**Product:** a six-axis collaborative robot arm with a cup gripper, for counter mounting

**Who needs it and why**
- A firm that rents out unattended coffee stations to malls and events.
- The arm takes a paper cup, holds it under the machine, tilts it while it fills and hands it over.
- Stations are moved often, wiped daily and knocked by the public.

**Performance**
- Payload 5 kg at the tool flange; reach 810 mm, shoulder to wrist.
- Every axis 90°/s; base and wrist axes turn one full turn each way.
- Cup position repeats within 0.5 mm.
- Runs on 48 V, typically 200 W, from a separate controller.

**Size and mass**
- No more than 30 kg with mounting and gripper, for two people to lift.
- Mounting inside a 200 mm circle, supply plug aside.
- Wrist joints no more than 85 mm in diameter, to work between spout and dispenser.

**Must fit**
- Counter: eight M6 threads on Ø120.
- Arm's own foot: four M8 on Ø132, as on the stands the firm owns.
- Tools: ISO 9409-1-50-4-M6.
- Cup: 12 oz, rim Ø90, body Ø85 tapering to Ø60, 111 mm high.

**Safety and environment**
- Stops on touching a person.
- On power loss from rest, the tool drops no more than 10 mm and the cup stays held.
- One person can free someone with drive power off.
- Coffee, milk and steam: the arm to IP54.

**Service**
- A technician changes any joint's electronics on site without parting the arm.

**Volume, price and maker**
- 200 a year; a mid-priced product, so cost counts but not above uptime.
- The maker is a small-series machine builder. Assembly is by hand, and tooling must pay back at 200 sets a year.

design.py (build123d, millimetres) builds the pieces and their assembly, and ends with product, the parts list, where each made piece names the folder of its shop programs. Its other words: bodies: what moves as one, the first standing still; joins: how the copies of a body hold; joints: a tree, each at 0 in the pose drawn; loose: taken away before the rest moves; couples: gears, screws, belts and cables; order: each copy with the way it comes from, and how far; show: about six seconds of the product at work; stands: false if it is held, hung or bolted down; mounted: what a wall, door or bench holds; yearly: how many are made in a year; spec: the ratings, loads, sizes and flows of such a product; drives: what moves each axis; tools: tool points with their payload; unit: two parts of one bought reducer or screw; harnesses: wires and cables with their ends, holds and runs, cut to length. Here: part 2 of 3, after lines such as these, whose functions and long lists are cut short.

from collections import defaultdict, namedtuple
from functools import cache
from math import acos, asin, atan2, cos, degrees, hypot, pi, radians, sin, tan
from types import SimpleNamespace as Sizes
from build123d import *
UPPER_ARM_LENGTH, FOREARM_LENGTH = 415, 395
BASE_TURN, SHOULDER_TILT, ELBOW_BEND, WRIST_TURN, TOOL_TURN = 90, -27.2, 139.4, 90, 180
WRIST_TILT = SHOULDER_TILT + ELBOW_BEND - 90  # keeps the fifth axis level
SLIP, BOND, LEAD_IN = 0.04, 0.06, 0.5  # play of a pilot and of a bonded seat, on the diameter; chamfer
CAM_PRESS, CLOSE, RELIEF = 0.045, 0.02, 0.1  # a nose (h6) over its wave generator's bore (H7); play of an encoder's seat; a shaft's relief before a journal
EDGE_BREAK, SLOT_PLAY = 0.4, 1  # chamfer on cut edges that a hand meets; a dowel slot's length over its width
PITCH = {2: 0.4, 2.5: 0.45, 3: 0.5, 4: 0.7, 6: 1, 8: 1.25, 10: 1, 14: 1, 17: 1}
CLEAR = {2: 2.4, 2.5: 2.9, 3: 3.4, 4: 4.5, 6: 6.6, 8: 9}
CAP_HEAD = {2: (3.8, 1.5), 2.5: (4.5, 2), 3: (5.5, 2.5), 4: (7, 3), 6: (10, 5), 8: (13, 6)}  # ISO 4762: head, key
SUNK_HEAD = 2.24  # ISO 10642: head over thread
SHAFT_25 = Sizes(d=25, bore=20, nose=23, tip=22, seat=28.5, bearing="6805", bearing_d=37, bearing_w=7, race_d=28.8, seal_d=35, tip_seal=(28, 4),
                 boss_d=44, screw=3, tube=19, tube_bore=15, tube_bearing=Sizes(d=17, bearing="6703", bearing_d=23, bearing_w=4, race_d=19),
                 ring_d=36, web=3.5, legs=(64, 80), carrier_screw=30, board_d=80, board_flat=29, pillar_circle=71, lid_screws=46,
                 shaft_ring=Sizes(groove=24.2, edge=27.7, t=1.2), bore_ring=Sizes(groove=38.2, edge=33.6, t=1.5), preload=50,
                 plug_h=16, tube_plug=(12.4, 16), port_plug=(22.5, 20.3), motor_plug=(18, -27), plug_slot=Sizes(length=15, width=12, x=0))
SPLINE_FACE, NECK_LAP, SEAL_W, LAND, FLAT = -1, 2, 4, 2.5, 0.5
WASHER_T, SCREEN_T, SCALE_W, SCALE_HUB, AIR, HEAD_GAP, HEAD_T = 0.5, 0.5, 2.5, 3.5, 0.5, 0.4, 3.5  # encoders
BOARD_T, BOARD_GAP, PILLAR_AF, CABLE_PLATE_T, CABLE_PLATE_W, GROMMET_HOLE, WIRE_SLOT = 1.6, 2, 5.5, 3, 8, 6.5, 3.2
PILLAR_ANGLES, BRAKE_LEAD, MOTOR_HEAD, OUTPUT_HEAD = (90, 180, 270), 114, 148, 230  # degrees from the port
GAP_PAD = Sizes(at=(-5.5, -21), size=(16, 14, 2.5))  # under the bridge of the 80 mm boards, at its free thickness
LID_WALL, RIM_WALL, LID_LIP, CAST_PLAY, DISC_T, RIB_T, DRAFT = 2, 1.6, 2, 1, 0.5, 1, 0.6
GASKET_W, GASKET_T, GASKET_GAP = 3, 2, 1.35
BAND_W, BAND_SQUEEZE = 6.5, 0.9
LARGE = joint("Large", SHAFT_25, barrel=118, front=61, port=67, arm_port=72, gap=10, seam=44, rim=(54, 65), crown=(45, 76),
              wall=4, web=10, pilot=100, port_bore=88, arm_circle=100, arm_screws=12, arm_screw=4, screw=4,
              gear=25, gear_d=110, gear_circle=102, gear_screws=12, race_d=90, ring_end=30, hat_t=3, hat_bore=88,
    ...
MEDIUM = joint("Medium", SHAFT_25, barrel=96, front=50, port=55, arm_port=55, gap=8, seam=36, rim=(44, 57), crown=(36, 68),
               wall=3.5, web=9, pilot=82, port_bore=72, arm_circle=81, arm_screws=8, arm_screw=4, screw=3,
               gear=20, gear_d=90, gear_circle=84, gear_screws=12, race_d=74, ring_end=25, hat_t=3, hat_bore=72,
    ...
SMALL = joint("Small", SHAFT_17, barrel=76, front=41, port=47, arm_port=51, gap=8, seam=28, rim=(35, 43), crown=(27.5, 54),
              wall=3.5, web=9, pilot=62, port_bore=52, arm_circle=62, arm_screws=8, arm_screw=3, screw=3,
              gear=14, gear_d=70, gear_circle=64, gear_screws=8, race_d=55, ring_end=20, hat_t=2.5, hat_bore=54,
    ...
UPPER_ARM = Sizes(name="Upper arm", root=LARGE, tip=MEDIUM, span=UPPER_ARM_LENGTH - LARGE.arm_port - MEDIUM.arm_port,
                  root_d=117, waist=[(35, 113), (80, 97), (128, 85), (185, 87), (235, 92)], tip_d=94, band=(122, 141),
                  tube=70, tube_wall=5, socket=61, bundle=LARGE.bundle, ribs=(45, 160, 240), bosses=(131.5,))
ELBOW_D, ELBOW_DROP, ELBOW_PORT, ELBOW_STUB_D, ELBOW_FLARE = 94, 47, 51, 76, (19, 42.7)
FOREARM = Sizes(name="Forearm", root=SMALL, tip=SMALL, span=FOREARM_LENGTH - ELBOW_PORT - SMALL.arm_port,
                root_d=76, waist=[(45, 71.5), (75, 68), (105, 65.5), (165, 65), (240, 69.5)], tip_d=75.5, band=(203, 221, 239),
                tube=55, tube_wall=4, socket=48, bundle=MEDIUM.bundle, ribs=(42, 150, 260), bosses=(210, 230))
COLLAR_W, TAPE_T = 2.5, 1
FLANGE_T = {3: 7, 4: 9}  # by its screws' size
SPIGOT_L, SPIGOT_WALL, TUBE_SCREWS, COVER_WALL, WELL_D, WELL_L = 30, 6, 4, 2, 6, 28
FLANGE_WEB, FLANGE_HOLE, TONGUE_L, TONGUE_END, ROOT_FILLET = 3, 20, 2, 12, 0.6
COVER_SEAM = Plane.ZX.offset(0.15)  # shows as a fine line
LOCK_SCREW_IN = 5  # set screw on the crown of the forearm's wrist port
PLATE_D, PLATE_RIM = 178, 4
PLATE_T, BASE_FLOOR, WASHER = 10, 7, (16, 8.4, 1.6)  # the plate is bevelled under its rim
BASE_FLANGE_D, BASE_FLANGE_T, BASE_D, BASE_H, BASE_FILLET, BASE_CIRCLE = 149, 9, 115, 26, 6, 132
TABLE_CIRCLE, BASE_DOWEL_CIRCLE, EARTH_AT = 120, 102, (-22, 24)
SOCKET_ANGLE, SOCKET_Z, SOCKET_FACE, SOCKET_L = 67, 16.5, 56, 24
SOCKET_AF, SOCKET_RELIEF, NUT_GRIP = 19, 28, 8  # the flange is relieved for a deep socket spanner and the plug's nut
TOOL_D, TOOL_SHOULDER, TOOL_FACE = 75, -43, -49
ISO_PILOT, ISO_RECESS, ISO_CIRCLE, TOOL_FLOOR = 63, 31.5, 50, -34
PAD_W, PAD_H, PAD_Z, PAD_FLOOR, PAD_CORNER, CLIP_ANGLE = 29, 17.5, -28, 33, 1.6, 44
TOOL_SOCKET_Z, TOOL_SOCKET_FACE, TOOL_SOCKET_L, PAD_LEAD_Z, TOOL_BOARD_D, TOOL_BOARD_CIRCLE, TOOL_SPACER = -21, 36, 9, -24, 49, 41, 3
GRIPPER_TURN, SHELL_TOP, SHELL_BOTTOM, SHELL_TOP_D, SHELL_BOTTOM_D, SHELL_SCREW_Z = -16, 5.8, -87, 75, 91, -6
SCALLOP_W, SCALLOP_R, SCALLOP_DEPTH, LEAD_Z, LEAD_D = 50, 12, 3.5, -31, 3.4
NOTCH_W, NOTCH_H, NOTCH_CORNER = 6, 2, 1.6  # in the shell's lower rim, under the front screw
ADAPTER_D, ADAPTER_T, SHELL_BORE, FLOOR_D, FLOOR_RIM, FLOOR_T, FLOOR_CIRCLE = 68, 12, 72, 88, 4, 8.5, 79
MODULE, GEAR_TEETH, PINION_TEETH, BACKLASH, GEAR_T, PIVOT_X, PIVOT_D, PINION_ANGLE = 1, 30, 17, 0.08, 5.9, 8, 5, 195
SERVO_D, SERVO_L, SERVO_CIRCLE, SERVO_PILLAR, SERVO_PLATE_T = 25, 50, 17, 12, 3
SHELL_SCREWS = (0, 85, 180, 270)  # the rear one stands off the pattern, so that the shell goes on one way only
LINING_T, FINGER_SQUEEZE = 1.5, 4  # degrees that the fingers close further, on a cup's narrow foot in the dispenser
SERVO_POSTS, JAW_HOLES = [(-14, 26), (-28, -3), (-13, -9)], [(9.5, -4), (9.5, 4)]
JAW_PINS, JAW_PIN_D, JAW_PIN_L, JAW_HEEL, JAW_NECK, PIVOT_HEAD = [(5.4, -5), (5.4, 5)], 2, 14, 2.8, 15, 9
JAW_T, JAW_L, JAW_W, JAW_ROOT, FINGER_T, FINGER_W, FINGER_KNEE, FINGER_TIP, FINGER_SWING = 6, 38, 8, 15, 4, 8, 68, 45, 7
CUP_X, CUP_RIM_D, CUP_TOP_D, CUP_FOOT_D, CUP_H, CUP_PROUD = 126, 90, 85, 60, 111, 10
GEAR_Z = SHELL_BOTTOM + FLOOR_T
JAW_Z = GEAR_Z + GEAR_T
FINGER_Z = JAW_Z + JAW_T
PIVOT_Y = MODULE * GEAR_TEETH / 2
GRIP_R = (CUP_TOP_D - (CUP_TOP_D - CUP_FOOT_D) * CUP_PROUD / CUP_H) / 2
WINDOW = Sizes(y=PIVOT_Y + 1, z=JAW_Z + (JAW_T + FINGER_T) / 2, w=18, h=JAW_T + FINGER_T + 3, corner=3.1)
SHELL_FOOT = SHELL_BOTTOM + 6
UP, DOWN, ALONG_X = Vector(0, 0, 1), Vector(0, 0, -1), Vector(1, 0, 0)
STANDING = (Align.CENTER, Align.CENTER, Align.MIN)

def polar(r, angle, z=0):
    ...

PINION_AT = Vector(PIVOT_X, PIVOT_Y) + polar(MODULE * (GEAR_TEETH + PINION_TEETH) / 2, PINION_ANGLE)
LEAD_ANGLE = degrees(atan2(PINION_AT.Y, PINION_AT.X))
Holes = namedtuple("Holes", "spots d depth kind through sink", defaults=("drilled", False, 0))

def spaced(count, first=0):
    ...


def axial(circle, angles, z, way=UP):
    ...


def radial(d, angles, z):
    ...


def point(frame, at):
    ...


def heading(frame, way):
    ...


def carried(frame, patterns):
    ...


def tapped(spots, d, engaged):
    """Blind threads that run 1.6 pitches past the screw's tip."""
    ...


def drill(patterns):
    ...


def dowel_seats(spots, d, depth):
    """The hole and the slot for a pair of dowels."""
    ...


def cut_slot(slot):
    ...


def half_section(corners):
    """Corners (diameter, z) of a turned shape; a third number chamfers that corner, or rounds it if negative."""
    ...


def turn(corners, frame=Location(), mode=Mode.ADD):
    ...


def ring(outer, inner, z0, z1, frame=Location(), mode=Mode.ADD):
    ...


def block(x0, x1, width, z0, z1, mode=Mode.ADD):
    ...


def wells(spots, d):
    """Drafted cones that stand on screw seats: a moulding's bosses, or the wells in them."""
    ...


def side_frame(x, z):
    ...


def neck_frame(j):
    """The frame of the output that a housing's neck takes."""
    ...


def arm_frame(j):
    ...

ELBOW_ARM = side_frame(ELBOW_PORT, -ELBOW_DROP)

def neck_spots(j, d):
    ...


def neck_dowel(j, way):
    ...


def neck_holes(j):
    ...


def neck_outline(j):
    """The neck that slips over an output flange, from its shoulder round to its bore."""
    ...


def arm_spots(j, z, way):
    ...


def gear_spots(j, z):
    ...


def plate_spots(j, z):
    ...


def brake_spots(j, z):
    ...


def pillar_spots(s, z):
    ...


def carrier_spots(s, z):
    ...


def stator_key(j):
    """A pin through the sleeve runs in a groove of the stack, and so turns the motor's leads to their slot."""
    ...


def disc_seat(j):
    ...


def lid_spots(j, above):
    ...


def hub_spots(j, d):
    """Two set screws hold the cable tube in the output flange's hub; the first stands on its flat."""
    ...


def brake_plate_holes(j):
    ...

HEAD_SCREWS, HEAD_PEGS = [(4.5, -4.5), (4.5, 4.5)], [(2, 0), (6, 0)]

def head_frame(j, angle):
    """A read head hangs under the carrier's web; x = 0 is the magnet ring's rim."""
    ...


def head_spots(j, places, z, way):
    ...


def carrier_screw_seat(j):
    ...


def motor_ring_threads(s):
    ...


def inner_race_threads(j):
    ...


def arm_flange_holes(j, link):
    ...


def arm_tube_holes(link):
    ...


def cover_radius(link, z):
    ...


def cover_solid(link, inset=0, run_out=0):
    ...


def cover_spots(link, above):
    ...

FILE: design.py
def along_seam(link, section, run_out=0):
    """A strip that follows a cover's +x edge; section gives its corners from the cover's inner radius."""
    outlines = []
    for along in (k / 10 for k in range(-10, 11)):
        z, lean = link.span / 2 + along * (link.span / 2 - TONGUE_END + run_out), along * tan(radians(2 * DRAFT))
        outlines.append(Wire.make_polygon([(x, y, z - lean * y * bool(run_out)) for x, y in section(cover_radius(link, z) - COVER_WALL)]))
    return Solid.make_loft(outlines)


def make_cover(link):
    """One of two like halves. A tongue on one edge lies behind the other half's plain edge, which lines them up and closes the seam.
    Its ribs sit on the tube, and its screws lie in wells under the black band."""
    with BuildPart() as inside:
        with BuildSketch(Plane.ZX):
            with Locations(*[(z, 0) for z in link.ribs]):
                Rectangle(RIB_T, link.root_d)
        extrude(amount=link.root_d / 2, taper=-DRAFT)
        for z in link.ribs:
            block(-link.root_d, COVER_WALL + 1.8 - cover_radius(link, z), 2 * TONGUE_L + 1, z - 2, z + 2, Mode.SUBTRACT)
        add(wells(cover_spots(link, -1), WELL_D + 3))
        ring(link.tube + SLIP, 0, 0, link.span, mode=Mode.SUBTRACT)
        add(cover_solid(link, COVER_WALL / 2), mode=Mode.INTERSECT)
    with BuildPart() as p:
        add(cover_solid(link))
        add(cover_solid(link, COVER_WALL, 1), mode=Mode.SUBTRACT)
        add(inside.part)
        lining = p.faces().sort_by(SortBy.AREA)[-2]
        fillet([e for root in lining.inner_wires() for e in root.edges() if e.length > 2 * RIB_T], ROOT_FILLET)  # roots of ribs and bosses
        add(along_seam(link, lambda r: [(r - 1.2, -1), (r + 0.5, -1), (r - 1.5, ((r + 1) ** 2 - (r - 1.5) ** 2) ** 0.5)], 0.5))
        split(bisect_by=COVER_SEAM)
        add(along_seam(link, lambda r: [(r - 1.1, -TONGUE_L), (r - 0.25, -TONGUE_L), (r - 0.05, 1), (r - 1.15, 1)]))
        for z, way in ((COLLAR_W + 0.15, 1), (link.span - COLLAR_W - 0.15, -1)):
            split(bisect_by=Plane((0, 0, z), z_dir=(0, -tan(radians(DRAFT)), way)))
        add(wells(cover_spots(link, COVER_WALL), WELL_D), mode=Mode.SUBTRACT)
        drill([Holes(cover_spots(link, COVER_WALL), CLEAR[3], COVER_WALL + 1)])
    return p.part


def make_band(link):
    edges = [(2 * cover_radius(link, z) + SLIP, z) for z in link.band]
    with BuildPart() as p:
        for inside in zip(edges, edges[1:]):
            turn([*inside, *[(d + 2 * TAPE_T, z, TAPE_T / 2) for d, z in reversed(inside)]])
    return p.part


# ================================================================ base and tool flange
def plate_holes():
    return [Holes(axial(BASE_CIRCLE, spaced(4), PLATE_T, DOWN), 8, PLATE_T, "tapped", through=True),
            Holes(axial(BASE_DOWEL_CIRCLE, spaced(2, 135), PLATE_T, DOWN), 6, 6, "reamed"),
            Holes(axial(TABLE_CIRCLE, spaced(8, 22.5), PLATE_T, DOWN), CLEAR[6], PLATE_T, through=True, sink=SUNK_HEAD * 6)]


def make_table_plate():
    with BuildPart() as p:
        turn([(0, 0), (PLATE_D, 0, PLATE_T - PLATE_RIM), (PLATE_D, PLATE_T, EDGE_BREAK), (0, PLATE_T)])
        drill(plate_holes())
    return p.part


BASE_NECK = Pos(0, 0, BASE_H + LARGE.gap)
BASE_DOWEL_HOLE, BASE_DOWEL_SLOT = dowel_seats(axial(BASE_DOWEL_CIRCLE, spaced(2, 135), 0), 6, 6)


def base_holes():
    """Holes from above, from below, and from the side."""
    screws, dowel = carried(BASE_NECK, neck_holes(LARGE))
    above = [Holes(axial(BASE_CIRCLE, spaced(4), BASE_FLANGE_T + BASE_FILLET, DOWN), 16.5, BASE_FILLET, "flat"),
             Holes(axial(BASE_CIRCLE, spaced(4), BASE_FLANGE_T, DOWN), CLEAR[8], BASE_FLANGE_T, through=True),
             Holes([(Vector(*EARTH_AT, BASE_FLOOR), DOWN)], 4, BASE_FLOOR, "tapped", through=True), dowel]
    below = [BASE_DOWEL_HOLE]
    mouth = radial(BASE_FLANGE_D + 1, [SOCKET_ANGLE], SOCKET_Z)
    side = [Holes(mouth, SOCKET_RELIEF, (BASE_FLANGE_D - BASE_D) / 2, "flat"), Holes(mouth, 17.5, (BASE_FLANGE_D + 1) / 2 - SOCKET_FACE, "flat"),
            Holes(radial(2 * SOCKET_FACE, [SOCKET_ANGLE], SOCKET_Z), 14, 13, "tapped", through=True), screws]
    return above, below, side


def make_base():
    neck = [(c[0], c[1] + BASE_NECK.position.Z, *c[2:]) for c in neck_outline(LARGE)]
    with BuildPart() as p:
        turn([(0, 0), (BASE_FLANGE_D, 0, LEAD_IN), (BASE_FLANGE_D, BASE_FLANGE_T, 0.8), (BASE_D, BASE_FLANGE_T, -BASE_FILLET),
              (BASE_D, BASE_H), *neck, (LARGE.port_bore, BASE_FLOOR), (0, BASE_FLOOR)])
        drill(sum(base_holes(), []))
        cut_slot(BASE_DOWEL_SLOT)
    return p.part


def tool_flange_holes():
    """Holes from the wrist's side, in the ISO 9409-1-50-4-M6 face, and round the rim."""
    screws, dowel = neck_holes(SMALL)
    inner = [tapped(axial(TOOL_BOARD_CIRCLE, spaced(2), TOOL_FLOOR, DOWN), 2.5, 3.5), dowel]
    face = [tapped(axial(ISO_CIRCLE, spaced(4, 45), TOOL_FACE), 6, 8), Holes(axial(ISO_CIRCLE, [90], TOOL_FACE), 6, 6, "reamed")]
    rim = [Holes(radial(TOOL_D + 1, [90], TOOL_SOCKET_Z), 13, TOOL_D / 2 + 0.5 - TOOL_SOCKET_FACE, "flat"),
           Holes(radial(2 * TOOL_SOCKET_FACE, [90], TOOL_SOCKET_Z), 10, 11, "tapped", through=True),
           Holes(radial(2 * PAD_FLOOR, [270], PAD_LEAD_Z), 6, 8, through=True),
           tapped(radial(TOOL_D, [270 - CLIP_ANGLE, 270 + CLIP_ANGLE], PAD_Z), 2.5, 5), screws]  # threads for a user's cable clips
    return inner, face, rim


PAD_PLANE = Plane((0, -PAD_FLOOR, PAD_Z), x_dir=ALONG_X, z_dir=(0, -1, 0))


def make_tool_flange():
    pilot = ISO_PILOT - SLIP
    with BuildPart() as p:
        turn([(0, TOOL_SHOULDER), (ISO_RECESS, TOOL_SHOULDER), (ISO_RECESS, TOOL_FACE, LEAD_IN), (pilot, TOOL_FACE, LEAD_IN), (pilot, TOOL_SHOULDER),
              (TOOL_D, TOOL_SHOULDER, 1), (TOOL_D, -SMALL.gap), *neck_outline(SMALL), (SMALL.port_bore, TOOL_FLOOR), (0, TOOL_FLOOR)])
        with BuildSketch(PAD_PLANE):
            RectangleRounded(PAD_W, PAD_H, PAD_CORNER)
        extrude(amount=10, mode=Mode.SUBTRACT)
        drill(sum(tool_flange_holes(), []))
    return p.part


def make_guide_button():
    with BuildPart() as p:
        with BuildSketch(PAD_PLANE):
            RectangleRounded(PAD_W - 0.3, PAD_H - 0.3, PAD_CORNER)
        extrude(amount=10)
        ring(TOOL_D, 0, TOOL_FACE, 0, mode=Mode.INTERSECT)
    return p.part


def make_tool_board():
    with BuildPart() as p:
        Cylinder(TOOL_BOARD_D / 2, BOARD_T, align=STANDING)
        drill([Holes(axial(TOOL_BOARD_CIRCLE, spaced(2), 0), 2.7, BOARD_T)])
    return p.part


def make_socket(thread, collar, barrel, length):
    """A round panel socket; its fixing thread points to -z."""
    with BuildPart() as p:
        turn([(0, -9), (thread, -9, LEAD_IN), (thread, 0), (collar, 0), (collar, 3, LEAD_IN), (barrel, 3), (barrel, length, 0.3),
              (barrel - 2, length), (barrel - 2, length - 6), (0, length - 6)])
    return p.part


def make_base_socket():
    """M17 x 1 coupling thread; its hexagon stands clear of the base's wall."""
    with BuildPart() as p:
        turn([(0, -9), (14, -9, LEAD_IN), (14, 0), (17, 0), (17, SOCKET_L, LEAD_IN), (14, SOCKET_L), (14, SOCKET_L - 10), (0, SOCKET_L - 10)])
        with BuildSketch(Plane.XY.offset(4)):
            RegularPolygon(SOCKET_AF / 2, 6, major_radius=False, rotation=30)
        extrude(amount=5)
    return p.part


def make_base_plug():
    """Its coupling nut screws over the socket's barrel, whose end lies at z = 0."""
    with BuildPart() as p:
        turn([(0, -NUT_GRIP), (13.8, -NUT_GRIP, LEAD_IN), (13.8, 0), (17, 0), (17, -NUT_GRIP, LEAD_IN), (21, -NUT_GRIP, 1), (21, 12, 1), (18, 12),
              (18, 16), (21, 16, 1), (21, 40, 1), (14, 46), (0, 46)])
        for z in (21, 27, 33):
            ring(22, 19.5, z, z + 2, mode=Mode.SUBTRACT)
    return p.part


# ================================================================ gripper
def adapter_holes():
    return [Holes(axial(ISO_CIRCLE, spaced(4, 45), -ADAPTER_T), 11, 6, "flat"),
            Holes(axial(ISO_CIRCLE, spaced(4, 45), 6 - ADAPTER_T), CLEAR[6], ADAPTER_T - 6, through=True),
            Holes(axial(ISO_CIRCLE, [90], 0, DOWN), 6, 7, "reamed"),
            tapped(radial(ADAPTER_D, [a + GRIPPER_TURN for a in SHELL_SCREWS], SHELL_SCREW_Z), 4, 6.5)]


def make_adapter():
    d, spigot = ADAPTER_D - SLIP, ISO_RECESS - SLIP  # mates with ISO 9409-1-50-4-M6
    with BuildPart() as p:
        turn([(22, -ADAPTER_T, LEAD_IN), (d, -ADAPTER_T, LEAD_IN), (d, 0, LEAD_IN), (spigot, 0), (spigot, 4, LEAD_IN), (22, 4, LEAD_IN)])
        drill(adapter_holes())
    return p.part


def shell_d(z):
    return SHELL_TOP_D + (SHELL_BOTTOM_D - SHELL_TOP_D) * (SHELL_TOP - z) / (SHELL_TOP - SHELL_FOOT)


def shell_holes():
    return [tapped(axial(FLOOR_CIRCLE, spaced(3, 60), SHELL_BOTTOM + FLOOR_RIM), 3, 6),
            Holes(radial(shell_d(SHELL_SCREW_Z - 4), SHELL_SCREWS, SHELL_SCREW_Z), CLEAR[4], 5.5, through=True, sink=SUNK_HEAD * 4),
            Holes(radial(shell_d(LEAD_Z - 4), [LEAD_ANGLE], LEAD_Z), GROMMET_HOLE, 6, through=True)]


def make_gripper_shell():
    seat = SHELL_BOTTOM + FLOOR_RIM
    with BuildPart() as p:
        turn([(FLOOR_D, SHELL_BOTTOM, 0.3), (SHELL_BOTTOM_D, SHELL_BOTTOM, 0.8), (SHELL_BOTTOM_D, SHELL_FOOT), (SHELL_TOP_D, SHELL_TOP, EDGE_BREAK),
              (ADAPTER_D, SHELL_TOP, LEAD_IN), (ADAPTER_D, -ADAPTER_T), (ADAPTER_D - 3, -ADAPTER_T), (ADAPTER_D - 3, -ADAPTER_T - 3),
              (SHELL_BORE, -ADAPTER_T - 10), (SHELL_BORE, seat, LEAD_IN), (FLOOR_D, seat)])
        with BuildSketch(Plane.YZ):
            with Locations((WINDOW.y, WINDOW.z), (-WINDOW.y, WINDOW.z)):
                RectangleRounded(WINDOW.w, WINDOW.h, WINDOW.corner)
        extrude(amount=SHELL_BOTTOM_D, mode=Mode.SUBTRACT)
        # A scallop leaves room for the thumb on the guide button
        with BuildSketch(Plane.XZ.rotated((0, 0, -GRIPPER_TURN))):
            with Locations((0, SHELL_TOP - SCALLOP_DEPTH + 20)):
                RectangleRounded(SCALLOP_W, 40, SCALLOP_R)
        extrude(amount=SHELL_TOP_D, mode=Mode.SUBTRACT)
        # The floor is prised out at this notch
        with BuildSketch(Plane.XZ):
            with Locations((0, SHELL_BOTTOM)):
                RectangleRounded(NOTCH_W, 2 * NOTCH_H, NOTCH_CORNER)
        extrude(amount=SHELL_BOTTOM_D, mode=Mode.SUBTRACT)
        drill(shell_holes())
    return p.part


def floor_holes():
    return [Holes([(Vector(PIVOT_X, y, GEAR_Z), DOWN) for y in (PIVOT_Y, -PIVOT_Y)], 4, FLOOR_T, "tapped", through=True),
            Holes([(Vector(*at, GEAR_Z), DOWN) for at in SERVO_POSTS], 3, FLOOR_T, "tapped", through=True),
            Holes(axial(FLOOR_CIRCLE, spaced(3, 60), SHELL_BOTTOM), CLEAR[3], FLOOR_RIM, through=True, sink=SUNK_HEAD * 3)]


def make_gripper_floor():
    d, boss, seat = FLOOR_D - 0.1, SHELL_BORE - 1, SHELL_BOTTOM + FLOOR_RIM
    with BuildPart() as p:
        turn([(0, SHELL_BOTTOM), (d, SHELL_BOTTOM, 0.3), (d, seat, LEAD_IN), (boss, seat), (boss, GEAR_Z, LEAD_IN), (0, GEAR_Z)])
        drill(floor_holes())
    return p.part


def gear_outline(teeth):
    """Involute spur teeth of 20 degrees, the first on +x."""
    pitch = MODULE * teeth / 2
    base, root, tip = pitch * cos(radians(20)), pitch - 1.25 * MODULE, pitch + MODULE

    def half_tooth(r):
        roll = acos(min(base / r, 1))
        return degrees((pi * MODULE / 2 - BACKLASH) / (2 * pitch) + tan(radians(20)) - radians(20) - tan(roll) + roll)

    radii = [max(base, root) + (tip - max(base, root)) * k / 4 for k in range(5)]
    with BuildSketch() as s:
        with BuildLine():
            for a in spaced(teeth):
                for side in (-1, 1):
                    Spline(*[polar(r, a + side * half_tooth(r)) for r in radii])
                    Line(polar(root, a + side * half_tooth(root)), polar(base, a + side * half_tooth(root)))
                ThreePointArc(polar(tip, a - half_tooth(tip)), polar(tip, a), polar(tip, a + half_tooth(tip)))
                ThreePointArc(polar(root, a + half_tooth(root)), polar(root, a + 180 / teeth), polar(root, a + 360 / teeth - half_tooth(root)))
        make_face()
    return s.sketch


def jaw_pin_holes(thickness):
    """Two spring pins (ISO 8750, holes H12) locate and clock finger and jaw on their gear, without play; the screws only clamp."""
    return Holes([(Vector(*at, thickness), DOWN) for at in JAW_PINS], JAW_PIN_D, thickness, through=True)


def finger_gear_holes():
    """A quarter of a tooth off the first tooth, so that two like gears mesh with their fingers parallel."""
    threads = Holes([(Vector(*at, GEAR_T), DOWN) for at in JAW_HOLES], 3, GEAR_T, "tapped", through=True)
    return carried(Rot(0, 0, -90 / GEAR_TEETH), [threads, jaw_pin_holes(GEAR_T)])


def make_finger_gear():
    with BuildPart() as p:
        extrude(gear_outline(GEAR_TEETH), GEAR_T, UP)
        ring(PIVOT_D, 0, 0, GEAR_T, mode=Mode.SUBTRACT)
        drill(finger_gear_holes())
    return p.part


PINION = Sizes(face=5.5, hub_d=12, length=11, bore=4, screw_z=8.3)


def pinion_holes():
    return [Holes(radial(PINION.hub_d, [0], PINION.screw_z), 3, 5, "tapped")]


def make_pinion():
    with BuildPart() as p:
        extrude(gear_outline(PINION_TEETH), PINION.face, UP)
        ring(PINION.hub_d, 0, PINION.face, PINION.length)
        ring(PINION.bore, 0, 0, PINION.length, mode=Mode.SUBTRACT)
        drill(pinion_holes())
    return p.part


def make_servo_plate():
    with BuildPart() as p:
        with BuildSketch() as s:
            Polygon(*SERVO_POSTS, align=None)
            offset(amount=4.5)
            with Locations(PINION_AT):
                Circle(SERVO_D / 2 + 0.5)
                Circle(3.6, mode=Mode.SUBTRACT)
                with PolarLocations(SERVO_CIRCLE / 2, 2, 90):
                    Circle(CLEAR[2] / 2, mode=Mode.SUBTRACT)
            with Locations(*SERVO_POSTS):
                Circle(CLEAR[3] / 2, mode=Mode.SUBTRACT)
        extrude(amount=SERVO_PLATE_T)
    return p.part


def servo_threads():
    return [Holes(axial(SERVO_CIRCLE, spaced(2, 90), 0), 2, 4)]


def make_servo():
    with BuildPart() as p:
        turn([(4.05, -2.5), (7, -2.5), (7, 0), (SERVO_D, 0, 0.3), (SERVO_D, SERVO_L, 1), (0, SERVO_L), (0, 6), (4.05, 6)])
        drill(servo_threads())
    return p.part


def make_servo_shaft():
    with BuildPart() as p:
        ring(PINION.bore - 0.02, 0, -14, 5.95)
        block(PINION.bore / 2 - FLAT, 3, 4, -14, -3.5, Mode.SUBTRACT)
    return p.part


def jaw_root():
    """The end of a jaw or finger that is pinned and screwed to its gear; it clears the head of the pivot screw, at the origin."""
    with Locations(((JAW_HEEL + JAW_NECK) / 2, 0)):
        RectangleRounded(JAW_NECK - JAW_HEEL, JAW_ROOT, 2)
    Circle(PIVOT_HEAD / 2 + 0.3, mode=Mode.SUBTRACT)


def jaw_holes(thickness):
    return [Holes([(Vector(*at, thickness), DOWN) for at in JAW_HOLES], CLEAR[3], thickness, through=True), jaw_pin_holes(thickness)]


def make_jaw():
    with BuildPart() as p:
        with BuildSketch():
            jaw_root()
            with Locations((10, 0)):
                Rectangle(JAW_L - 10, JAW_W, align=(Align.MIN, Align.CENTER))
        extrude(amount=JAW_T)
        drill(jaw_holes(JAW_T))
    return p.part


def make_finger():
    cup, r = Vector(CUP_X - PIVOT_X, -PIVOT_Y), GRIP_R + LINING_T + FINGER_W / 2
    with BuildPart() as p:
        with BuildSketch():
            with BuildLine():
                Polyline((12, 0), (FINGER_KNEE - PIVOT_X, 0), cup + polar(r, 135))
                ThreePointArc(cup + polar(r, 135), cup + polar(r, 90), cup + polar(r, FINGER_TIP))
                offset(amount=FINGER_W / 2)
            make_face()
            jaw_root()
        extrude(amount=FINGER_T, dir=UP)
        drill(jaw_holes(FINGER_T))
    return p.part


def make_finger_lining():
    inside, outside = 2 * GRIP_R, 2 * (GRIP_R + LINING_T)
    start = Pos(CUP_X - PIVOT_X, -PIVOT_Y) * Rot(0, 0, FINGER_TIP)
    with BuildPart() as p:
        revolve(start * half_section([(inside, 0), (outside, 0), (outside, FINGER_T), (inside, FINGER_T)]), Axis(start.position, UP), 130 - FINGER_TIP)
    return p.part


def make_cup():
    bead, paper = (CUP_RIM_D - CUP_TOP_D) / 4 + 0.2, 0.5
    with BuildPart() as p:
        turn([(CUP_FOOT_D, -CUP_H), (CUP_TOP_D, 0), (CUP_TOP_D - 2 * paper, 0), (CUP_FOOT_D - 2 * paper, -CUP_H)])
        ring(CUP_FOOT_D + paper, 0, 5 - CUP_H, 5 + paper - CUP_H)
        with Locations((0, 0, -1)):
            Torus(CUP_RIM_D / 2 - bead, bead)
    return p.part


# ================================================================ fasteners
def key_socket(across, top, depth):
    with BuildSketch(Plane.XY.offset(top)) as s:
        RegularPolygon(across / 2, 6, major_radius=False)
    extrude(s.sketch, -depth, mode=Mode.SUBTRACT)


def make_cap_screw(d, length):
    head, key = CAP_HEAD[d]
    with BuildPart() as p:
        turn([(0, -length), (d, -length, 0.1 * d), (d, 0), (head, 0), (head, d, 0.1 * d), (0, d)])
        key_socket(key, d, 0.55 * d)
    return p.part


def make_sunk_screw(d, length):
    with BuildPart() as p:
        turn([(0, -length), (d, -length, 0.1 * d), (d, (1 - SUNK_HEAD) * d / 2), (SUNK_HEAD * d, 0), (0, 0)])
        key_socket(CAP_HEAD[d][1] - 0.5, 0, 0.4 * d)
    return p.part


def make_button_screw(d, length):
    with BuildPart() as p:
        turn([(0, -length), (d, -length, 0.1 * d), (d, 0), (1.9 * d, 0), (1.9 * d, 0.55 * d, -0.48 * d), (0, 0.55 * d)])
        key_socket(CAP_HEAD[d][1] - 0.5, 0.55 * d, 0.35 * d)
    return p.part


def make_set_screw(d, length):
    with BuildPart() as p:
        turn([(0, -length), (d, -length, 0.12 * d), (d, 0), (0, 0)])
        key_socket(d / 2, 0, d / 2)
    return p.part


def make_shoulder_screw():
    with BuildPart() as p:
        turn([(0, -8), (4, -8, 0.4), (4, 0), (PIVOT_D - SLIP, 0), (PIVOT_D - SLIP, 6), (PIVOT_HEAD, 6), (PIVOT_HEAD, 10, 0.4), (0, 10)])
        key_socket(2.5, 10, 2.5)
    return p.part


def make_dowel(d, length):
    with BuildPart() as p:
        turn([(0, 0), (d, 0, 0.3), (d, length, 0.3), (0, length)])
    return p.part


def make_spring_pin(d, length):
    # Sold 0.2 over its hole; drawn as fitted, with its coil as a plain tube
    with BuildPart() as p:
        turn([(0.6 * d, -length), (d, -length, 0.1 * d), (d, 0, 0.1 * d), (0.6 * d, 0)])
    return p.part


def make_pillar(length, stud):
    """A hexagon spacer with an M3 stud below and an M3 thread above."""
    with BuildPart() as p:
        with BuildSketch():
            RegularPolygon(PILLAR_AF / 2, 6, major_radius=False)
        extrude(amount=length)
        ring(3, 0, -stud, 0)
        ring(3, 0, length - pillar_thread(length), length, mode=Mode.SUBTRACT)
    return p.part


def pillar_thread(length):
    return min(length - 1, 7)


# ================================================================ frames of the six housings and of their outputs
JOINT_NAMES = ["base", "shoulder", "elbow", "wrist 1", "wrist 2", "wrist 3"]
JOINT_SIZES = [LARGE, LARGE, MEDIUM, SMALL, SMALL, SMALL]
LINKS = ["foot", "turret", "upper arm", "forearm", "wrist link 1", "wrist link 2", "tool"]
NECKED = [True, False, False, False, True, True]
FLIP = Rot(180, 0, 0)
HOUSING, OUTPUT = [Location()] * 6, [Location()] * 6
BASE_AT = Pos(0, 0, PLATE_T)
OUTPUT[0] = BASE_AT * BASE_NECK
HOUSING[0] = OUTPUT[0] * Rot(0, 0, BASE_TURN)
OUTPUT[1] = HOUSING[0] * neck_frame(LARGE)
HOUSING[1] = OUTPUT[1] * Rot(0, 0, SHOULDER_TILT)
HOUSING[2] = HOUSING[1] * Pos(UPPER_ARM_LENGTH, 0, LARGE.front - MEDIUM.front) * Rot(0, 0, 180)
OUTPUT[2] = HOUSING[2] * Rot(0, 0, ELBOW_BEND - 180)
HOUSING[3] = OUTPUT[2] * Pos(FOREARM_LENGTH, 0, SMALL.front - ELBOW_DROP) * Rot(0, 180, 0)
OUTPUT[3] = HOUSING[3] * Rot(0, 0, WRIST_TILT)
HOUSING[4] = OUTPUT[3] * neck_frame(SMALL).inverse()
OUTPUT[4] = HOUSING[4] * Rot(0, 0, WRIST_TURN)
HOUSING[5] = OUTPUT[4] * neck_frame(SMALL).inverse()
OUTPUT[5] = HOUSING[5] * Rot(0, 0, TOOL_TURN)
UPPER_ARM_AT, FOREARM_AT = HOUSING[1] * arm_frame(LARGE), OUTPUT[2] * ELBOW_ARM
TOOL_AT = OUTPUT[5] * Pos(0, 0, TOOL_FACE)
GRIPPER_AT = TOOL_AT * Rot(0, 0, GRIPPER_TURN)
SERVO_AT = GRIPPER_AT * Pos(PINION_AT) * Pos(0, 0, GEAR_Z + SERVO_PILLAR + SERVO_PLATE_T)
BASE_SOCKET_AT = BASE_AT * Rot(0, 0, SOCKET_ANGLE) * side_frame(SOCKET_FACE, SOCKET_Z)
TOOL_SOCKET_AT = OUTPUT[5] * Rot(0, 0, 90) * side_frame(TOOL_SOCKET_FACE, TOOL_SOCKET_Z)
LEAD_GROMMET_AT = GRIPPER_AT * Rot(0, 0, LEAD_ANGLE) * side_frame(SHELL_BORE / 2, LEAD_Z)

# ================================================================ parts list, places and order of assembly
WHITE, WHITE_ABS, GREY, BLACK = "#f1eee8 paint", "#f1eee8 plastic", "#8d8884 paint", "#121212 paint"
CASTING, ALUMINIUM, SHEET, STEEL, HARD_STAINLESS = "aluminium A356", "aluminium 6061-T6", "aluminium 5052-H32", "steel C45", "stainless steel 420"
PIECES, PLACES, BODIES, JOINS, ORDER = {}, defaultdict(list), defaultdict(list), [], []


def made(name, material, finish="aluminium"):
    PIECES[name] = {"folder": name.lower().replace(" ", "_"), "material": material, "finish": finish}
    return name


def bought(name, sold_as, finish="steel", material="steel", **more):
    PIECES[name] = {"bought": sold_as, "finish": finish, "material": material, **more}
    return name


def rubber(name, sold_as):
    return bought(name, sold_as, "black rubber", "rubber NBR")


def fastener(kind, d, length, finish="blackened steel"):
    """Screws go in with medium thread lock, but for the earth screw and those of the ABS lids and covers."""
    norm = {"Cap screw": "ISO4762 M", "Sunk screw": "ISO10642 M", "Button screw": "ISO7380 M", "Set screw": "ISO4026 M", "Dowel": "ISO2338 "}[kind]
    size = f"{norm}{d:g}x{length:g}"
    name = f"{kind} {size.split()[1]}"
    PIECES[name] = {"bought": size, "finish": finish}
    return name


def thread(male, d, start, end):
    return {"male": male, "d": d, "pitch": PITCH[d], "from": Vector(start), "to": Vector(end)}


def female(patterns):
    return [thread(False, h.d, at, at + way * h.depth) for h in patterns for at, way in h.spots]


def pillar(length, stud):
    threads = [thread(True, 3, (0, 0, 0), (0, 0, -stud)), thread(False, 3, (0, 0, length), (0, 0, length - pillar_thread(length)))]
    return bought(f"Pillar M3x{length:g}", f"hexagon spacer M3 x {length:g}, male-female", "brass", "brass", threads=threads)


def fit(piece, place, body):
    PLACES[piece].append(place)
    BODIES[body].append(f"{piece}-{len(PLACES[piece])}")
    return BODIES[body][-1]


def put(copies, frame, way, travel):
    return {"put": copies if isinstance(copies, list) else [copies], "from": heading(frame, way), "travel": travel}


def group(name, steps):
    ORDER.append({"group": name, "steps": steps})
    return "@" + name


def screw_in(piece, frame, spots, body, travel=40):
    """Steps that drive a screw into each spot; parallel ones share a step."""
    steps = {}
    for at, way in spots:
        step = steps.setdefault(tuple(round(v, 3) for v in way), put([], frame, -way, travel))
        step["put"].append(fit(piece, frame * Plane(at, z_dir=-way).location, body))
    return list(steps.values())


def dowel_in(holes, length, frame, host, body):
    pins = [fit(fastener("Dowel", holes.d, length, "steel"), frame * Plane(at + way * (holes.depth - 0.5), z_dir=-way).location, body)
            for at, way in holes.spots]
    JOINS.extend([pin, host, "press"] for pin in pins)  # m6 in H7, drawn at its nominal size
    return put(pins, frame, -holes.spots[0][1], 25)

def build_joint(k):
    """Builds joint k aside, from the bare housing to the wired board."""
    j, name, at, out_at = JOINT_SIZES[k], JOINT_NAMES[k], HOUSING[k], OUTPUT[k]
    s, size, spin = j.shaft, j.name, name + " rotor"
    case, out = (LINKS[k + 1], LINKS[k]) if k < 2 else (LINKS[k], LINKS[k + 1])
    c = Sizes(j=j, name=name, at=at, out_at=out_at, case=case, out=out, spin=spin)

    def unit(part, key, sold_as, finish="steel", **more):
        return bought(f"{size} {part}", sold_as, finish, grams=j.grams[key], **more)

    def bearing(b, z, body, sold_as):
        return [fit(bought(f"Bearing {b.bearing} {side} ring", sold_as), at * Pos(0, 0, z), on) for side, on in (("outer", case), ("inner", body))]

    def lip_seal(d, outside, width):
        return rubber(f"Shaft seal {d}", f"radial shaft seal {d} x {outside} x {width} NBR")

    def snap_ring(kind, series, d, z, body):
        sold_as = f"snap ring {series} {d}, a circlip without lugs"
        return fit(bought(f"{kind} snap ring {d}", sold_as, "blackened steel", "spring steel", flexible=True), at * Pos(0, 0, z), body)

    motor = f"frameless servo motor {j.stator_d} x {j.stack}, 48 V {j.watts} W, {j.motor_nm} N m, 18 slots, 16 poles" + ", with thermistor" * (s is SHAFT_25)
    gear = f"strain wave reducer SHG-{j.gear}-100, hat type, with crossed roller output bearing"
    brake = f"spring-applied brake {j.brake_nm} N m, 24 V 7 W, closes in 20 ms"
    # Both rings of the front bearing are pressed, which takes up a normal clearance: so C3
    shaft_bearing = f"ball bearing {s.bearing} ZZ C3, {s.d} x {s.bearing_d} x {s.bearing_w}"
    c.housing = fit(made(f"{size} {'neck' if NECKED[k] else 'arm'} housing", CASTING, WHITE), at, case)
    c.stator = fit(unit("motor stator", "stator", motor, "copper"), at, case)
    c.rotor = fit(unit("motor rotor", "rotor", motor), at, spin)
    end_cap = fit(made(f"{size} end cap", ALUMINIUM), at, case)
    shaft = fit(made(f"{size} motor shaft", "alloy steel 42CrMo4", "blackened steel"), at, spin)
    front, rear = (bearing(s, z, spin, shaft_bearing) for z in (j.front_bearing, j.rear_bearing))
    seal = fit(lip_seal(s.d, s.seal_d, SEAL_W), at * Pos(0, 0, j.seal), case)
    rotor_group = group(name + " rotor", [{"put": [shaft]}, put(c.rotor, at, UP, 70), put(rear, at, UP, 45)])
    bore_ring, shaft_ring = snap_ring("Bore", "SB", s.bearing_d, j.front_shoulder, case), snap_ring("Shaft", "SW", s.d, j.shaft_ring, spin)
    spindle = group(name + " spindle", [{"put": [end_cap]}, put(front, at, UP, 20), put(bore_ring, at, UP, 20), put(rotor_group, at, UP, 55),
                                        put(shaft_ring, at, DOWN, 40), put(seal, at, DOWN, 40)])

    c.plate = fit(made(f"{size} brake plate", ALUMINIUM), at, case)
    spring = fit(bought(f"Wave spring {s.bearing}", f"wave washer for bearing {s.bearing}, 2 free, 1 fitted, {s.preload} N", material="spring steel"),
                 at * Pos(0, 0, j.rear_bearing + s.bearing_w), case)
    rear_plate = group(name + " brake plate", [
        {"put": [c.plate]}, dowel_in(brake_plate_holes(j)[2], j.plate_t + 2, at, c.plate, case), put(spring, at, DOWN, 20)])

    c.wave = fit(unit("wave generator", "wave", gear), at, spin)
    c.flex = fit(unit("flexspline", "flex", gear), at, case)
    c.spline = fit(unit("circular spline", "spline", gear), out_at, out)
    races = [fit(unit("roller bearing outer ring", "outer", gear), at, case),
             fit(unit("roller bearing inner ring", "inner", gear, threads=female(inner_race_threads(j))), out_at, out)]
    flange = fit(made(f"{size} output flange", "aluminium 7075-T6"), out_at, out)
    tip_seal = fit(lip_seal(s.tip, *s.tip_seal), out_at * Pos(0, 0, SPLINE_FACE) * FLIP, out)
    output = group(name + " output", [{"put": [flange]}, put(tip_seal, at, UP, 15)])

    c.brake = fit(unit("brake", "brake", brake, "blackened steel"), at, case)
    hub, disc = (fit(unit(f"brake {part}", part, brake), at, spin) for part in ("hub", "disc"))
    screen = fit(made(f"{size} brake screen", "galvanised steel DX51D", "zinc steel"), at * Pos(0, 0, j.brake_end + WASHER_T), case)
    washer = bought(f"Washer M{s.screw:g}", f"ISO7089 M{s.screw:g}", "stainless steel", "stainless steel 304")
    washers = [fit(washer, at * Pos(spot), case) for spot, _ in brake_spots(j, j.brake_end)]
    screened = group(name + " screen", [{"put": [screen]}, put(washers, at, DOWN, 10)])
    motor_ring = fit(bought(f"Motor encoder ring {s.d}", f"absolute encoder magnet ring {s.ring_d}, 17 bit, on a set-screw hub", "dark grey plastic",
                            threads=female(motor_ring_threads(s))), at * Pos(0, 0, j.motor_ring), spin)

    # Carrier, read heads, cable tube and output ring are one cartridge: with its three screws and the hub's set screws out, it draws off whole
    carrier = fit(made(f"{size} encoder carrier", ALUMINIUM), at, case)
    tube = fit(made(f"{size} cable tube", "stainless steel 304", "steel"), out_at * Rot(0, 0, 180 + 180 / j.out_screws), out)
    out_ring = fit(bought(f"Output encoder ring {s.d}", f"absolute encoder magnet ring {s.ring_d}, 19 bit", "dark grey plastic"),
                   out_at * Pos(0, 0, j.output_ring), out)
    b = s.tube_bearing
    tail = bearing(b, j.carrier, out, f"thin-section ball bearing {b.bearing} ZZ, {b.d} x {b.bearing_d} x {b.bearing_w}")
    c.heads = [fit(bought(f"{kind} encoder head", f"absolute read head, SSI, 3.3 V 0.1 W{more}", "black plastic", "PBT-GF30", grams=2),
                   at * head_frame(j, angle), case)
               for kind, angle, more in (("Motor", MOTOR_HEAD, ""), ("Output", OUTPUT_HEAD, ", with non-volatile turn counter"))]
    ringed_tube = group(name + " cable tube", [{"put": [tube]}, put(out_ring, at, UP, 15)])
    cartridge = group(name + " encoders", [
        {"put": [carrier]}, put(tail, at, DOWN, 40), put(c.heads, at, DOWN, 40),
        *screw_in(fastener("Cap screw", 2, 6), at, head_spots(j, HEAD_SCREWS, -HEAD_T, UP), case), put(ringed_tube, at, DOWN, 40)])

    c.board = fit(made(j.drive, "FR4", "green plastic"), at * Pos(0, 0, j.board), case)
    c.cable_plate = fit(made(f"Cable plate {s.board_d}", SHEET), at * Pos(0, 0, j.cable_plate), case)
    c.grommet = fit(rubber(f"{size} grommet", f"slit cable grommet {GROMMET_HOLE} x {j.bundle}"), at * Pos(0, 0, j.cable_plate), case)
    c.plug = fit(rubber(f"{size} wire plug", f"slit cable grommet {s.tube_bore} x {j.bundle}"), out_at * Pos(0, 0, j.tube_start), out)
    cooling = []
    if s is SHAFT_25:
        pad = fit(bought("Gap pad", "self-adhesive thermal pad {} x {} x {}, 5 W/mK".format(*GAP_PAD.size), "grey rubber", "rubber"),
                  at * Pos(*GAP_PAD.at, j.board - BOARD_GAP), case)
        JOINS.append([pad, carrier, "glue"])
        cooling.append(put(pad, at, UP, 40))

    JOINS.extend([[c.stator, c.housing, "glue"], [c.rotor, shaft, "glue"], [front[0], end_cap, "press"], [front[1], shaft, "press"],
                  [rear[1], shaft, "press"], [c.wave, shaft, "press"],  # the shaft's tail stands on the anvil while the cam goes on
                  [seal, end_cap, "press"], [tip_seal, flange, "press"],  # their rubber jackets are sold 0.2 over the size drawn
                  [out_ring, tube, "glue"], [tail[0], carrier, "press"], [tail[1], tube, "press"], [c.plug, tube, "press"],
                  [bore_ring, end_cap, "snap"], [shaft_ring, shaft, "snap"], *[[w, screen, "glue"] for w in washers]])
    gear_screw = fastener("Cap screw", j.screw, 5 * round((j.shoulder - j.ring_start + 6) / 5))
    out_screw = fastener("Cap screw", j.screw, 25 if j is LARGE else 20)
    on_board = pillar_spots(s, j.board + BOARD_T)
    c.group = group(name + " joint", [
        {"put": [c.housing]}, dowel_in(stator_key(j), 6, at, c.housing, case), put(c.stator, at, DOWN, 80), put(rear_plate, at, UP, 80),
        *screw_in(fastener("Cap screw", j.screw, j.plate_t + 6), at, plate_spots(j, j.plate_end), case, 70),
        put(spindle, at, DOWN, 110), put([c.flex, c.wave, *races, c.spline], at, DOWN, 45),
        *screw_in(gear_screw, at, gear_spots(j, j.ring_start), case, 50),
        put(output, at, DOWN, 20), *screw_in(out_screw, out_at, axial(j.out_circle, spaced(j.out_screws), -j.gap), out),
        put([c.brake, hub, disc], at, UP, 60), put(screened, at, UP, 45),
        *screw_in(fastener("Cap screw", s.screw, j.brake_screw), at, brake_spots(j, j.screen_end), case, 60),
        put(motor_ring, at, UP, 45), *screw_in(fastener("Set screw", 2, 3), at * Pos(0, 0, j.motor_ring), motor_ring_threads(s)[0].spots, spin, 8),
        put(cartridge, at, UP, 140), *screw_in(fastener("Cap screw", s.screw, s.carrier_screw), at, carrier_spots(s, carrier_screw_seat(j)), case, 60),
        *screw_in(fastener("Set screw", 3, 5), out_at, [hub_spots(j, s.tube + 9 - 2 * FLAT)[0], hub_spots(j, s.tube + 9 - CLOSE)[1]], out, 6),
        *cooling, put(c.board, at, UP, 40), *screw_in(pillar(j.pillar, 6), at, on_board[::2], case), put(c.cable_plate, at, UP, 40),
        *screw_in(fastener("Button screw", 3, 6), at, [on_board[1], *pillar_spots(s, j.cable_plate + CABLE_PLATE_T)[::2]], case),
        put(c.plug, at, DOWN, 15), put(c.grommet, at, UP, 30)])
    return c


def couple_neck(c, host, arriving, way):
    """Dowel, pilot and radial screws join a neck to an output; two rings then close the gap over the screws."""
    j = c.j
    slide = fit(bought(f"{j.name} slide ring", f"split PTFE slide ring {j.neck_d}", "#f1eee8 plastic", "PTFE", flexible=True),
                c.out_at * Pos(0, 0, BAND_W - j.gap), c.out)
    band = fit(bought(f"{j.name} sealing band", f"flat rubber sealing band {j.neck_d}", "#77726e rubber", "rubber NBR"), c.out_at * Pos(0, 0, -j.gap), c.out)
    JOINS.append([band, host, "press"])  # made 3% small and stretched on; it is drawn stretched
    screws = screw_in(fastener("Sunk screw", j.screw, 2 * j.screw + 4), c.out_at, neck_spots(j, j.neck_d), c.out, 20)
    c.coupled = arriving
    return [put(arriving, c.out_at, way, 30), *screws, {"put": [slide], "in_place": "opened"}, {"put": [band], "in_place": "opened"}]


def join_link(link, at, body, tip):
    """Each flange is screwed to its port while a straight driver can reach. That joint's harness is led out through it, and the slit grommet
    is closed round the harness and pushed in through the open spigot. The tube goes over the root's harness, which is long enough to hang
    out of it and be plugged to the tip's; only then are tube and flanges bonded, and screwed radially."""
    tube, ends = fit(made(f"{link.name} tube", ALUMINIUM), at, body), []
    link.flanges, link.grommets = [], []
    for end, j, frame in (("root", link.root, at), ("tip", link.tip, at * Pos(0, 0, link.span) * (FLIP if link is UPPER_ARM else Rot(0, 180, 0)))):
        flange = fit(made(f"{j.name} arm flange", ALUMINIUM, "polished aluminium"), frame, body)
        grommet = fit(rubber(f"{link.name} grommet", f"slit cable grommet {FLANGE_HOLE} x {link.bundle}"), frame, body)
        JOINS.append([flange, tube, "glue"])
        dressed = group(f"{link.name.lower()} {end} flange", [{"put": [flange]}, dowel_in(arm_flange_holes(j, link)[1], 8, frame, flange, body)])
        screws = screw_in(fastener("Cap screw", j.arm_screw, 4 * j.arm_screw), frame, arm_spots(j, FLANGE_T[j.arm_screw], DOWN), body, 50)
        ends.append([put(dressed, frame, UP, 30), *screws, put(grommet, frame, UP, 45)])
        link.flanges.append(dressed)
        link.grommets.append(grommet)
    link.tip_flange = flange
    return [*ends[0], put(tube, at, UP, 45), put(group(tip.name + " with flange", [{"put": [tip.group]}, *ends[1]]), at, UP, 45),
            *screw_in(fastener("Sunk screw", 4, 10, "stainless steel"), at, arm_tube_holes(link)[0].spots, body, 20)]


def build_base():
    plate = fit(made("Table plate", "mild steel S235", WHITE), Location(), "foot")
    base = fit(made("Base", ALUMINIUM, "polished aluminium"), BASE_AT, "foot")
    socket = fit(bought("Base socket", "M17 panel socket, 9 poles: 4 of 63 V 14 A, 4 signal, earth", "nickel", "brass", grams=30,
                        threads=[thread(True, 14, (0, 0, 0), (0, 0, -9)), thread(True, 17, (0, 0, SOCKET_L - 12), (0, 0, SOCKET_L))]),
                 BASE_SOCKET_AT, "foot")
    # The plug and its coupling nut are drawn as one, and its cable to the controller is left out
    plug = fit(bought("Base plug", "sealed M17 plug of the controller's cable, 9 poles, IP67", "nickel", "brass", grams=55,
                      threads=[thread(False, 17, (0, 0, -NUT_GRIP), (0, 0, 0))]), BASE_SOCKET_AT * Pos(0, 0, SOCKET_L), "foot")
    spots = base_holes()[0][1].spots
    return [{"put": [plate]}, dowel_in(plate_holes()[1], 10, Location(), plate, "foot"), put(base, BASE_AT, UP, 20),
            *screw_in(bought("Washer M8", "ISO7089 M8", "zinc steel"), BASE_AT, spots, "foot"),
            *screw_in(fastener("Cap screw", 8, 20), BASE_AT * Pos(0, 0, WASHER[2]), spots, "foot"),
            *screw_in(fastener("Button screw", 4, 6, "zinc steel"), BASE_AT, base_holes()[0][2].spots, "foot"),
            put(socket, BASE_SOCKET_AT, UP, 35), put(plug, BASE_SOCKET_AT, UP, 20)]


def build_tool_flange():
    at = OUTPUT[5]
    flange = fit(made("Tool flange", ALUMINIUM, "polished aluminium"), at, "tool")
    socket = fit(bought("Tool socket", "M8 panel socket, 4 poles, 30 V 2 A", "nickel", "brass", grams=8,
                        threads=[thread(True, 10, (0, 0, 0), (0, 0, -9))]), TOOL_SOCKET_AT, "tool")
    button = fit(bought("Guide button", "sealed membrane switch pad, 24 V 50 mA", "#77746a plastic", "PC", grams=3), at, "tool")
    spots = axial(TOOL_BOARD_CIRCLE, spaced(2), TOOL_FLOOR, DOWN)
    spacers = [fit(bought("Board spacer", "nylon spacer 5 x 2.7 x 3", "white plastic", "PA6"), at * Pos(p), "tool") for p, _ in spots]
    board = fit(made("Tool board", "FR4", "green plastic"), at * Pos(0, 0, TOOL_FLOOR + TOOL_SPACER), "tool")
    JOINS.append([button, flange, "glue"])
    return group("tool flange", [
        {"put": [flange]}, put(spacers, at, UP, 40), put(board, at, UP, 40),
        *screw_in(fastener("Cap screw", 2.5, 8), at * Pos(0, 0, TOOL_SPACER + BOARD_T), spots, "tool"),
        put(socket, TOOL_SOCKET_AT, UP, 20), put(button, PAD_PLANE.location, UP, 15), dowel_in(neck_dowel(SMALL, DOWN), 6, at, flange, "tool")])


def build_gripper():
    """A servo's pinion turns one finger's gear, and that turns the other's."""
    at = GRIPPER_AT
    floor = fit(made("Gripper floor", ALUMINIUM, BLACK), at, "tool")
    sides = [("finger A", at * Pos(PIVOT_X, PIVOT_Y), Location()), ("finger B", at * Pos(PIVOT_X, -PIVOT_Y), FLIP)]

    def laid(pivot, flip, z, thickness):
        return pivot * Pos(0, 0, z + thickness / 2) * flip * Pos(0, 0, -thickness / 2)

    steps, fingers = [{"put": [floor]}], []
    pivot_screw = bought("Pivot screw", "shoulder screw 5 x 6, M4", threads=[thread(True, 4, (0, 0, 0), (0, 0, -8))])
    spring_pin = bought("Finger spring pin", f"coiled spring pin ISO 8750, {JAW_PIN_D} x {JAW_PIN_L}", "stainless steel", "stainless spring steel 301")
    for body, pivot, flip in sides:
        gear = fit(made("Finger gear", "brass C360", "brass"), pivot * Pos(0, 0, GEAR_Z) * Rot(0, 0, 90 / GEAR_TEETH), body)
        steps += [put(gear, at, UP, 20), *screw_in(pivot_screw, pivot, [(Vector(0, 0, GEAR_Z), DOWN)], "tool")]
        jaw = fit(made("Jaw", HARD_STAINLESS, "stainless steel"), laid(pivot, flip, JAW_Z, JAW_T), body)
        finger = fit(made("Finger", HARD_STAINLESS, "stainless steel"), laid(pivot, flip, FINGER_Z, FINGER_T), body)
        lining = fit(bought("Finger lining", f"self-adhesive food-grade rubber strip {FINGER_T} x {LINING_T}", "#77726e rubber", "rubber EPDM"),
                     laid(pivot, flip, FINGER_Z, FINGER_T), body)
        pins = [fit(spring_pin, pivot * Pos(*spot, FINGER_Z + FINGER_T), body) for spot in JAW_PINS]
        JOINS.extend([[lining, finger, "glue"], *[[pin, host, "press"] for pin in pins for host in (gear, jaw, finger)]])
        fingers += [put(jaw, at, ALONG_X, 45), put(finger, at, ALONG_X, 45), put(pins, at, UP, 95), put(lining, pivot * flip, (0, -1, 0), 15),
                    *screw_in(fastener("Cap screw", 3, 14), pivot * Pos(0, 0, FINGER_Z), jaw_holes(FINGER_T)[0].spots, body, 90)]
    sold_as = "servo gear motor 25 mm, 24 V 10 W, planetary 100:1, 0.8 N m, with encoder, built-in drive and power-off brake"
    servo = fit(bought("Gripper servo", sold_as, grams=125, threads=female(servo_threads())), SERVO_AT, "tool")
    plate = fit(made("Servo plate", SHEET), at * Pos(0, 0, GEAR_Z + SERVO_PILLAR), "tool")
    mesh = Rot(0, 0, PINION_ANGLE)  # a gap faces the gear's tooth
    shaft = fit(bought("Gripper servo shaft", sold_as, grams=2), SERVO_AT * mesh, "gripper pinion")
    pinion_at = at * Pos(PINION_AT) * Pos(0, 0, GEAR_Z + 0.5) * mesh
    pinion = fit(made("Pinion", STEEL, "steel"), pinion_at, "gripper pinion")
    drive = group("gripper drive", [
        {"put": [plate]}, put([servo, shaft], at, UP, 25),
        *screw_in(fastener("Cap screw", 2, 6), SERVO_AT * Pos(0, 0, -SERVO_PLATE_T), servo_threads()[0].spots, "tool"), put(pinion, at, DOWN, 20),
        *screw_in(fastener("Set screw", 3, 4), pinion_at, radial(PINION.bore - 2 * FLAT + 8, [0], PINION.screw_z), "gripper pinion", 12)])
    shell = fit(made("Gripper shell", ALUMINIUM, BLACK), at, "tool")
    grommet = fit(rubber("Lead grommet", f"cable grommet {GROMMET_HOLE} x {LEAD_D}"), LEAD_GROMMET_AT, "tool")
    _, posts, rim = floor_holes()
    gripper = group("gripper", [
        *steps, *screw_in(pillar(SERVO_PILLAR, 6), at, posts.spots, "tool"), put(drive, at, UP, 30),
        *screw_in(fastener("Cap screw", 3, 8), at * Pos(0, 0, SERVO_PILLAR + SERVO_PLATE_T), posts.spots, "tool", 55), put(shell, at, UP, 80),
        *screw_in(fastener("Sunk screw", 3, 10), at, rim.spots, "tool"), *fingers, put(grommet, LEAD_GROMMET_AT, UP, 15)])
    adapter = fit(made("Gripper adapter", ALUMINIUM, BLACK), TOOL_AT, "tool")
    return [dowel_in(tool_flange_holes()[1][1], 12, OUTPUT[5], "Tool flange-1", "tool"), put(adapter, at, DOWN, 20),
            *screw_in(fastener("Cap screw", 6, 14), TOOL_AT, adapter_holes()[1].spots, "tool"), put(gripper, at, DOWN, 30),
            *screw_in(fastener("Sunk screw", 4, 10, "stainless steel"), at, shell_holes()[1].spots, "tool", 20)]


def build_robot():
    steps, joints = build_base(), [build_joint(k) for k in range(6)]
    j1, j2, j3, j4, j5, j6 = joints

    def pinned(c, host):
        return dowel_in(neck_dowel(c.j, DOWN), 6, c.out_at, host, c.out)

    # The shoulder goes on before the base is in the way of its lower screws
    turret = group("base and shoulder joints", [{"put": [j1.group]}, pinned(j2, j1.housing), *couple_neck(j2, j1.housing, j2.group, UP)])
    steps += [pinned(j1, "Base-1"), *couple_neck(j1, "Base-1", turret, UP)]
    steps += join_link(UPPER_ARM, UPPER_ARM_AT, "upper arm", j3)
    elbow = fit(made("Elbow", CASTING, WHITE), OUTPUT[2], "forearm")
    steps += couple_neck(j3, elbow, group("elbow piece", [{"put": [elbow]}, pinned(j3, elbow)]), DOWN)
    steps += join_link(FOREARM, FOREARM_AT, "forearm", j4)
    steps += screw_in(fastener("Set screw", 3, 10), HOUSING[3] * arm_frame(SMALL), radial(SMALL.port_bore - SLIP + 20, [0], -LOCK_SCREW_IN), "forearm", 20)
    for c, following in ((j4, j5), (j5, j6)):
        arriving = group(following.name + " with dowel", [{"put": [following.group]}, pinned(c, following.housing)])
        steps += couple_neck(c, following.housing, arriving, DOWN)
    steps += couple_neck(j6, "Tool flange-1", build_tool_flange(), DOWN)
    for c in joints:
        lid, rim = fit(made(f"{c.j.name} lid", "ABS", WHITE_ABS), c.at, c.case), fit(made(f"{c.j.name} rim", "PA12", GREY), c.at, c.case)
        gasket = fit(bought(f"{c.j.name} lid gasket", f"self-adhesive closed-cell foam strip {GASKET_W} x {GASKET_T}", WHITE_ABS, "foam"), c.at, c.case)
        seat = c.at * disc_seat(c.j).location
        disc = fit(made(f"{c.j.name} crown disc", "ABS", WHITE_ABS), seat, c.case)
        JOINS.extend([[gasket, c.housing, "glue"], [rim, lid, "glue"], [disc, lid, "glue"]])
        steps += [put(gasket, c.at, UP, 70), put(lid, c.at, UP, 70), put(rim, c.at, UP, 30),
                  *screw_in(fastener("Cap screw", 3, 5), c.at, lid_spots(c.j, LID_WALL), c.case), put(disc, seat, UP, 15)]
    steps += build_gripper()
    for link, at, body in ((UPPER_ARM, UPPER_ARM_AT, "upper arm"), (FOREARM, FOREARM_AT, "forearm")):
        for side in (at, at * Rot(0, 0, 180)):
            half = fit(made(f"{link.name} cover", "ABS", WHITE_ABS), side, body)
            steps += [put(half, side, (0, 1, 0), 70), *screw_in(fastener("Cap screw", 3, 6, "stainless steel"), side, cover_spots(link, COVER_WALL), body, 25)]
        band = fit(bought(f"{link.name} band", "PVC tape, 19 wide, wound on", "black plastic", "PVC", flexible=True), at, body)
        JOINS.append([band, half, "glue"])
        steps.append({"put": [band], "in_place": "wound"})
    cup = fit(bought("Cup", "paper cup 12 oz", "#f6f0dc paint", "card", grams=11, prop=True), CUP_AT, "cup")
    ORDER.extend([*steps, put(cup, CUP_AT, UP, 120)])
    return joints


CUP_AT = GRIPPER_AT * Pos(CUP_X, 0, FINGER_Z + FINGER_T + CUP_PROUD)
JOINTS = build_robot()

# ================================================================ wiring
# The controller is left out. It must have an 8 A breaker on 48 V, a 2 A fuse on RUN, a 54 V brake chopper on the arm's side of its contacts,
#   and a battery-backed hold-to-run brake release, which puts 24 V on RUN while 48 V stays open and names one joint over CAN.
# 48 V, 8 A: from the base socket from board to board (J1, J2), all the way on two wires and two contacts a pole; AWG22 as far as the elbow.
#   The elbow board's outlet fuse F1, 3 A, guards the thinner pairs (AWG24, AWG26) and their contacts from there to the tool board.
#   The harness parts at a plug pair in the base and at one in each link.
# RUN, 24 V, 2 A: a wire and a return of its own, and the only supply of all brake coils and gate drivers; no motor can feed it.
#   The emergency stop has two channels: one opens RUN, which kills the bridges and closes the brakes without any processor, the other opens 48 V.
#   All on the 48 V rail bears 80 V or more, and each board has a 54 V suppressor for the 20 ms that the brakes take if the cable is pulled.
# CAN: a twisted pair of 15 mm lay in the same plugs, ended on the tool board. It has no jacket, so a joint's turn only winds or unwinds one lay.
#   Each board has a 60 V TVS array on the pair, D8, beside its plugs.
# Earth: socket pin 9 to a screw in the base.
# 12 V, 0.1 A from RUN, for the gate driver, and 3.3 V, 0.2 A from 48 V or RUN (D6, D7), for controller and encoders: made on each drive board.
#   So a brake opens without drive power; the shorted winding then damps the joint while one person moves it.
# Each motor (9, 6 or 2.6 A rated; 16, 12 or 4.5 A at peak torque): six-MOSFET bridge with two phase shunts that read both ways.
#   One timer drives all six gates and is stopped by RUN or by overcurrent (22 A, on the wrists 6.5 A). Gate resistors hold the slew under 2 V/ns.
#   J3 is an MR30 (15 A, 30 A peak), on the wrists a Nano-Fit (6 A). Winding thermistors of base, shoulder and elbow: J7.
# Each brake (24 V, 0.3 A to release, then held by pulses of Q8 with diode D2): F2, J4. Q7 opens the coil's loop as soon as RUN falls,
#   so the current dies against the 40 V of suppressor D4 and the brake closes in its rated 20 ms.
# Each motor encoder (absolute: the drive holds the load before its brake opens): J5. Each output encoder (absolute, with turn count): J6.
# 24 V, 1 A: made on the tool board for the tool socket, J2, and the gripper's servo and its brake (0.7 A at most).
#   OUT shuts the gripper, IN reports a grip. The guide button is on the tool board's J3.
LEAD_LENGTHS = {"Large": (70, 30, 25, 25, 50), "Medium": (65, 32, 25, 25, 45), "Small": (55, 29, 20, 20)}
TUBE_LENGTHS = {"Large": (29, 150), "Medium": (31, 124), "Small": (25, 107)}
ONWARD_LENGTHS = {"base": 120, "shoulder": 100, "elbow": 75, "wrist 1": 80, "wrist 2": 80, "wrist 3": 50}
LINK_LENGTHS = {"Upper arm": (325, 38, 95), "Forearm": (330, 34, 90)}
INLINE_PLUG, INLINE_RISE, BASE_PLUG_AT, SLACK_TURNS = "Micro-Fit 2x4", 5, (22, -2), 2
INLET_LENGTH, SHOULDER_LENGTH, EARTH_LENGTH, TOOL_LENGTHS, GRIPPER_LENGTHS = 38, 110, 40, (33, 28), (8.6, 115)
TRUNK_PINS = ["+48V", "GND", "CANH", "RUN", "+48V", "GND", "CANL", "GND"]
PORT_PINS = [*TRUNK_PINS[:4], None, *TRUNK_PINS[4:], None]  # ten ways against the tube's eight, so the two leads can't change sides of fuse F1
WRIST_PINS = ["+48V", "GND", "+48V", "GND", "CANH", "CANL", "RUN", "GND"]


def hold(by, frame, z, **more):
    return {"by": by, "at": point(frame, (0, 0, z)), "along": heading(frame, UP), **more}


def lead(on, frame, at, out, pitch, by="lead"):
    return {"on": on, "by": by, "at": point(frame, at), "out": heading(frame, out), "row": heading(frame, (0, 1, 0)), "pitch": pitch}
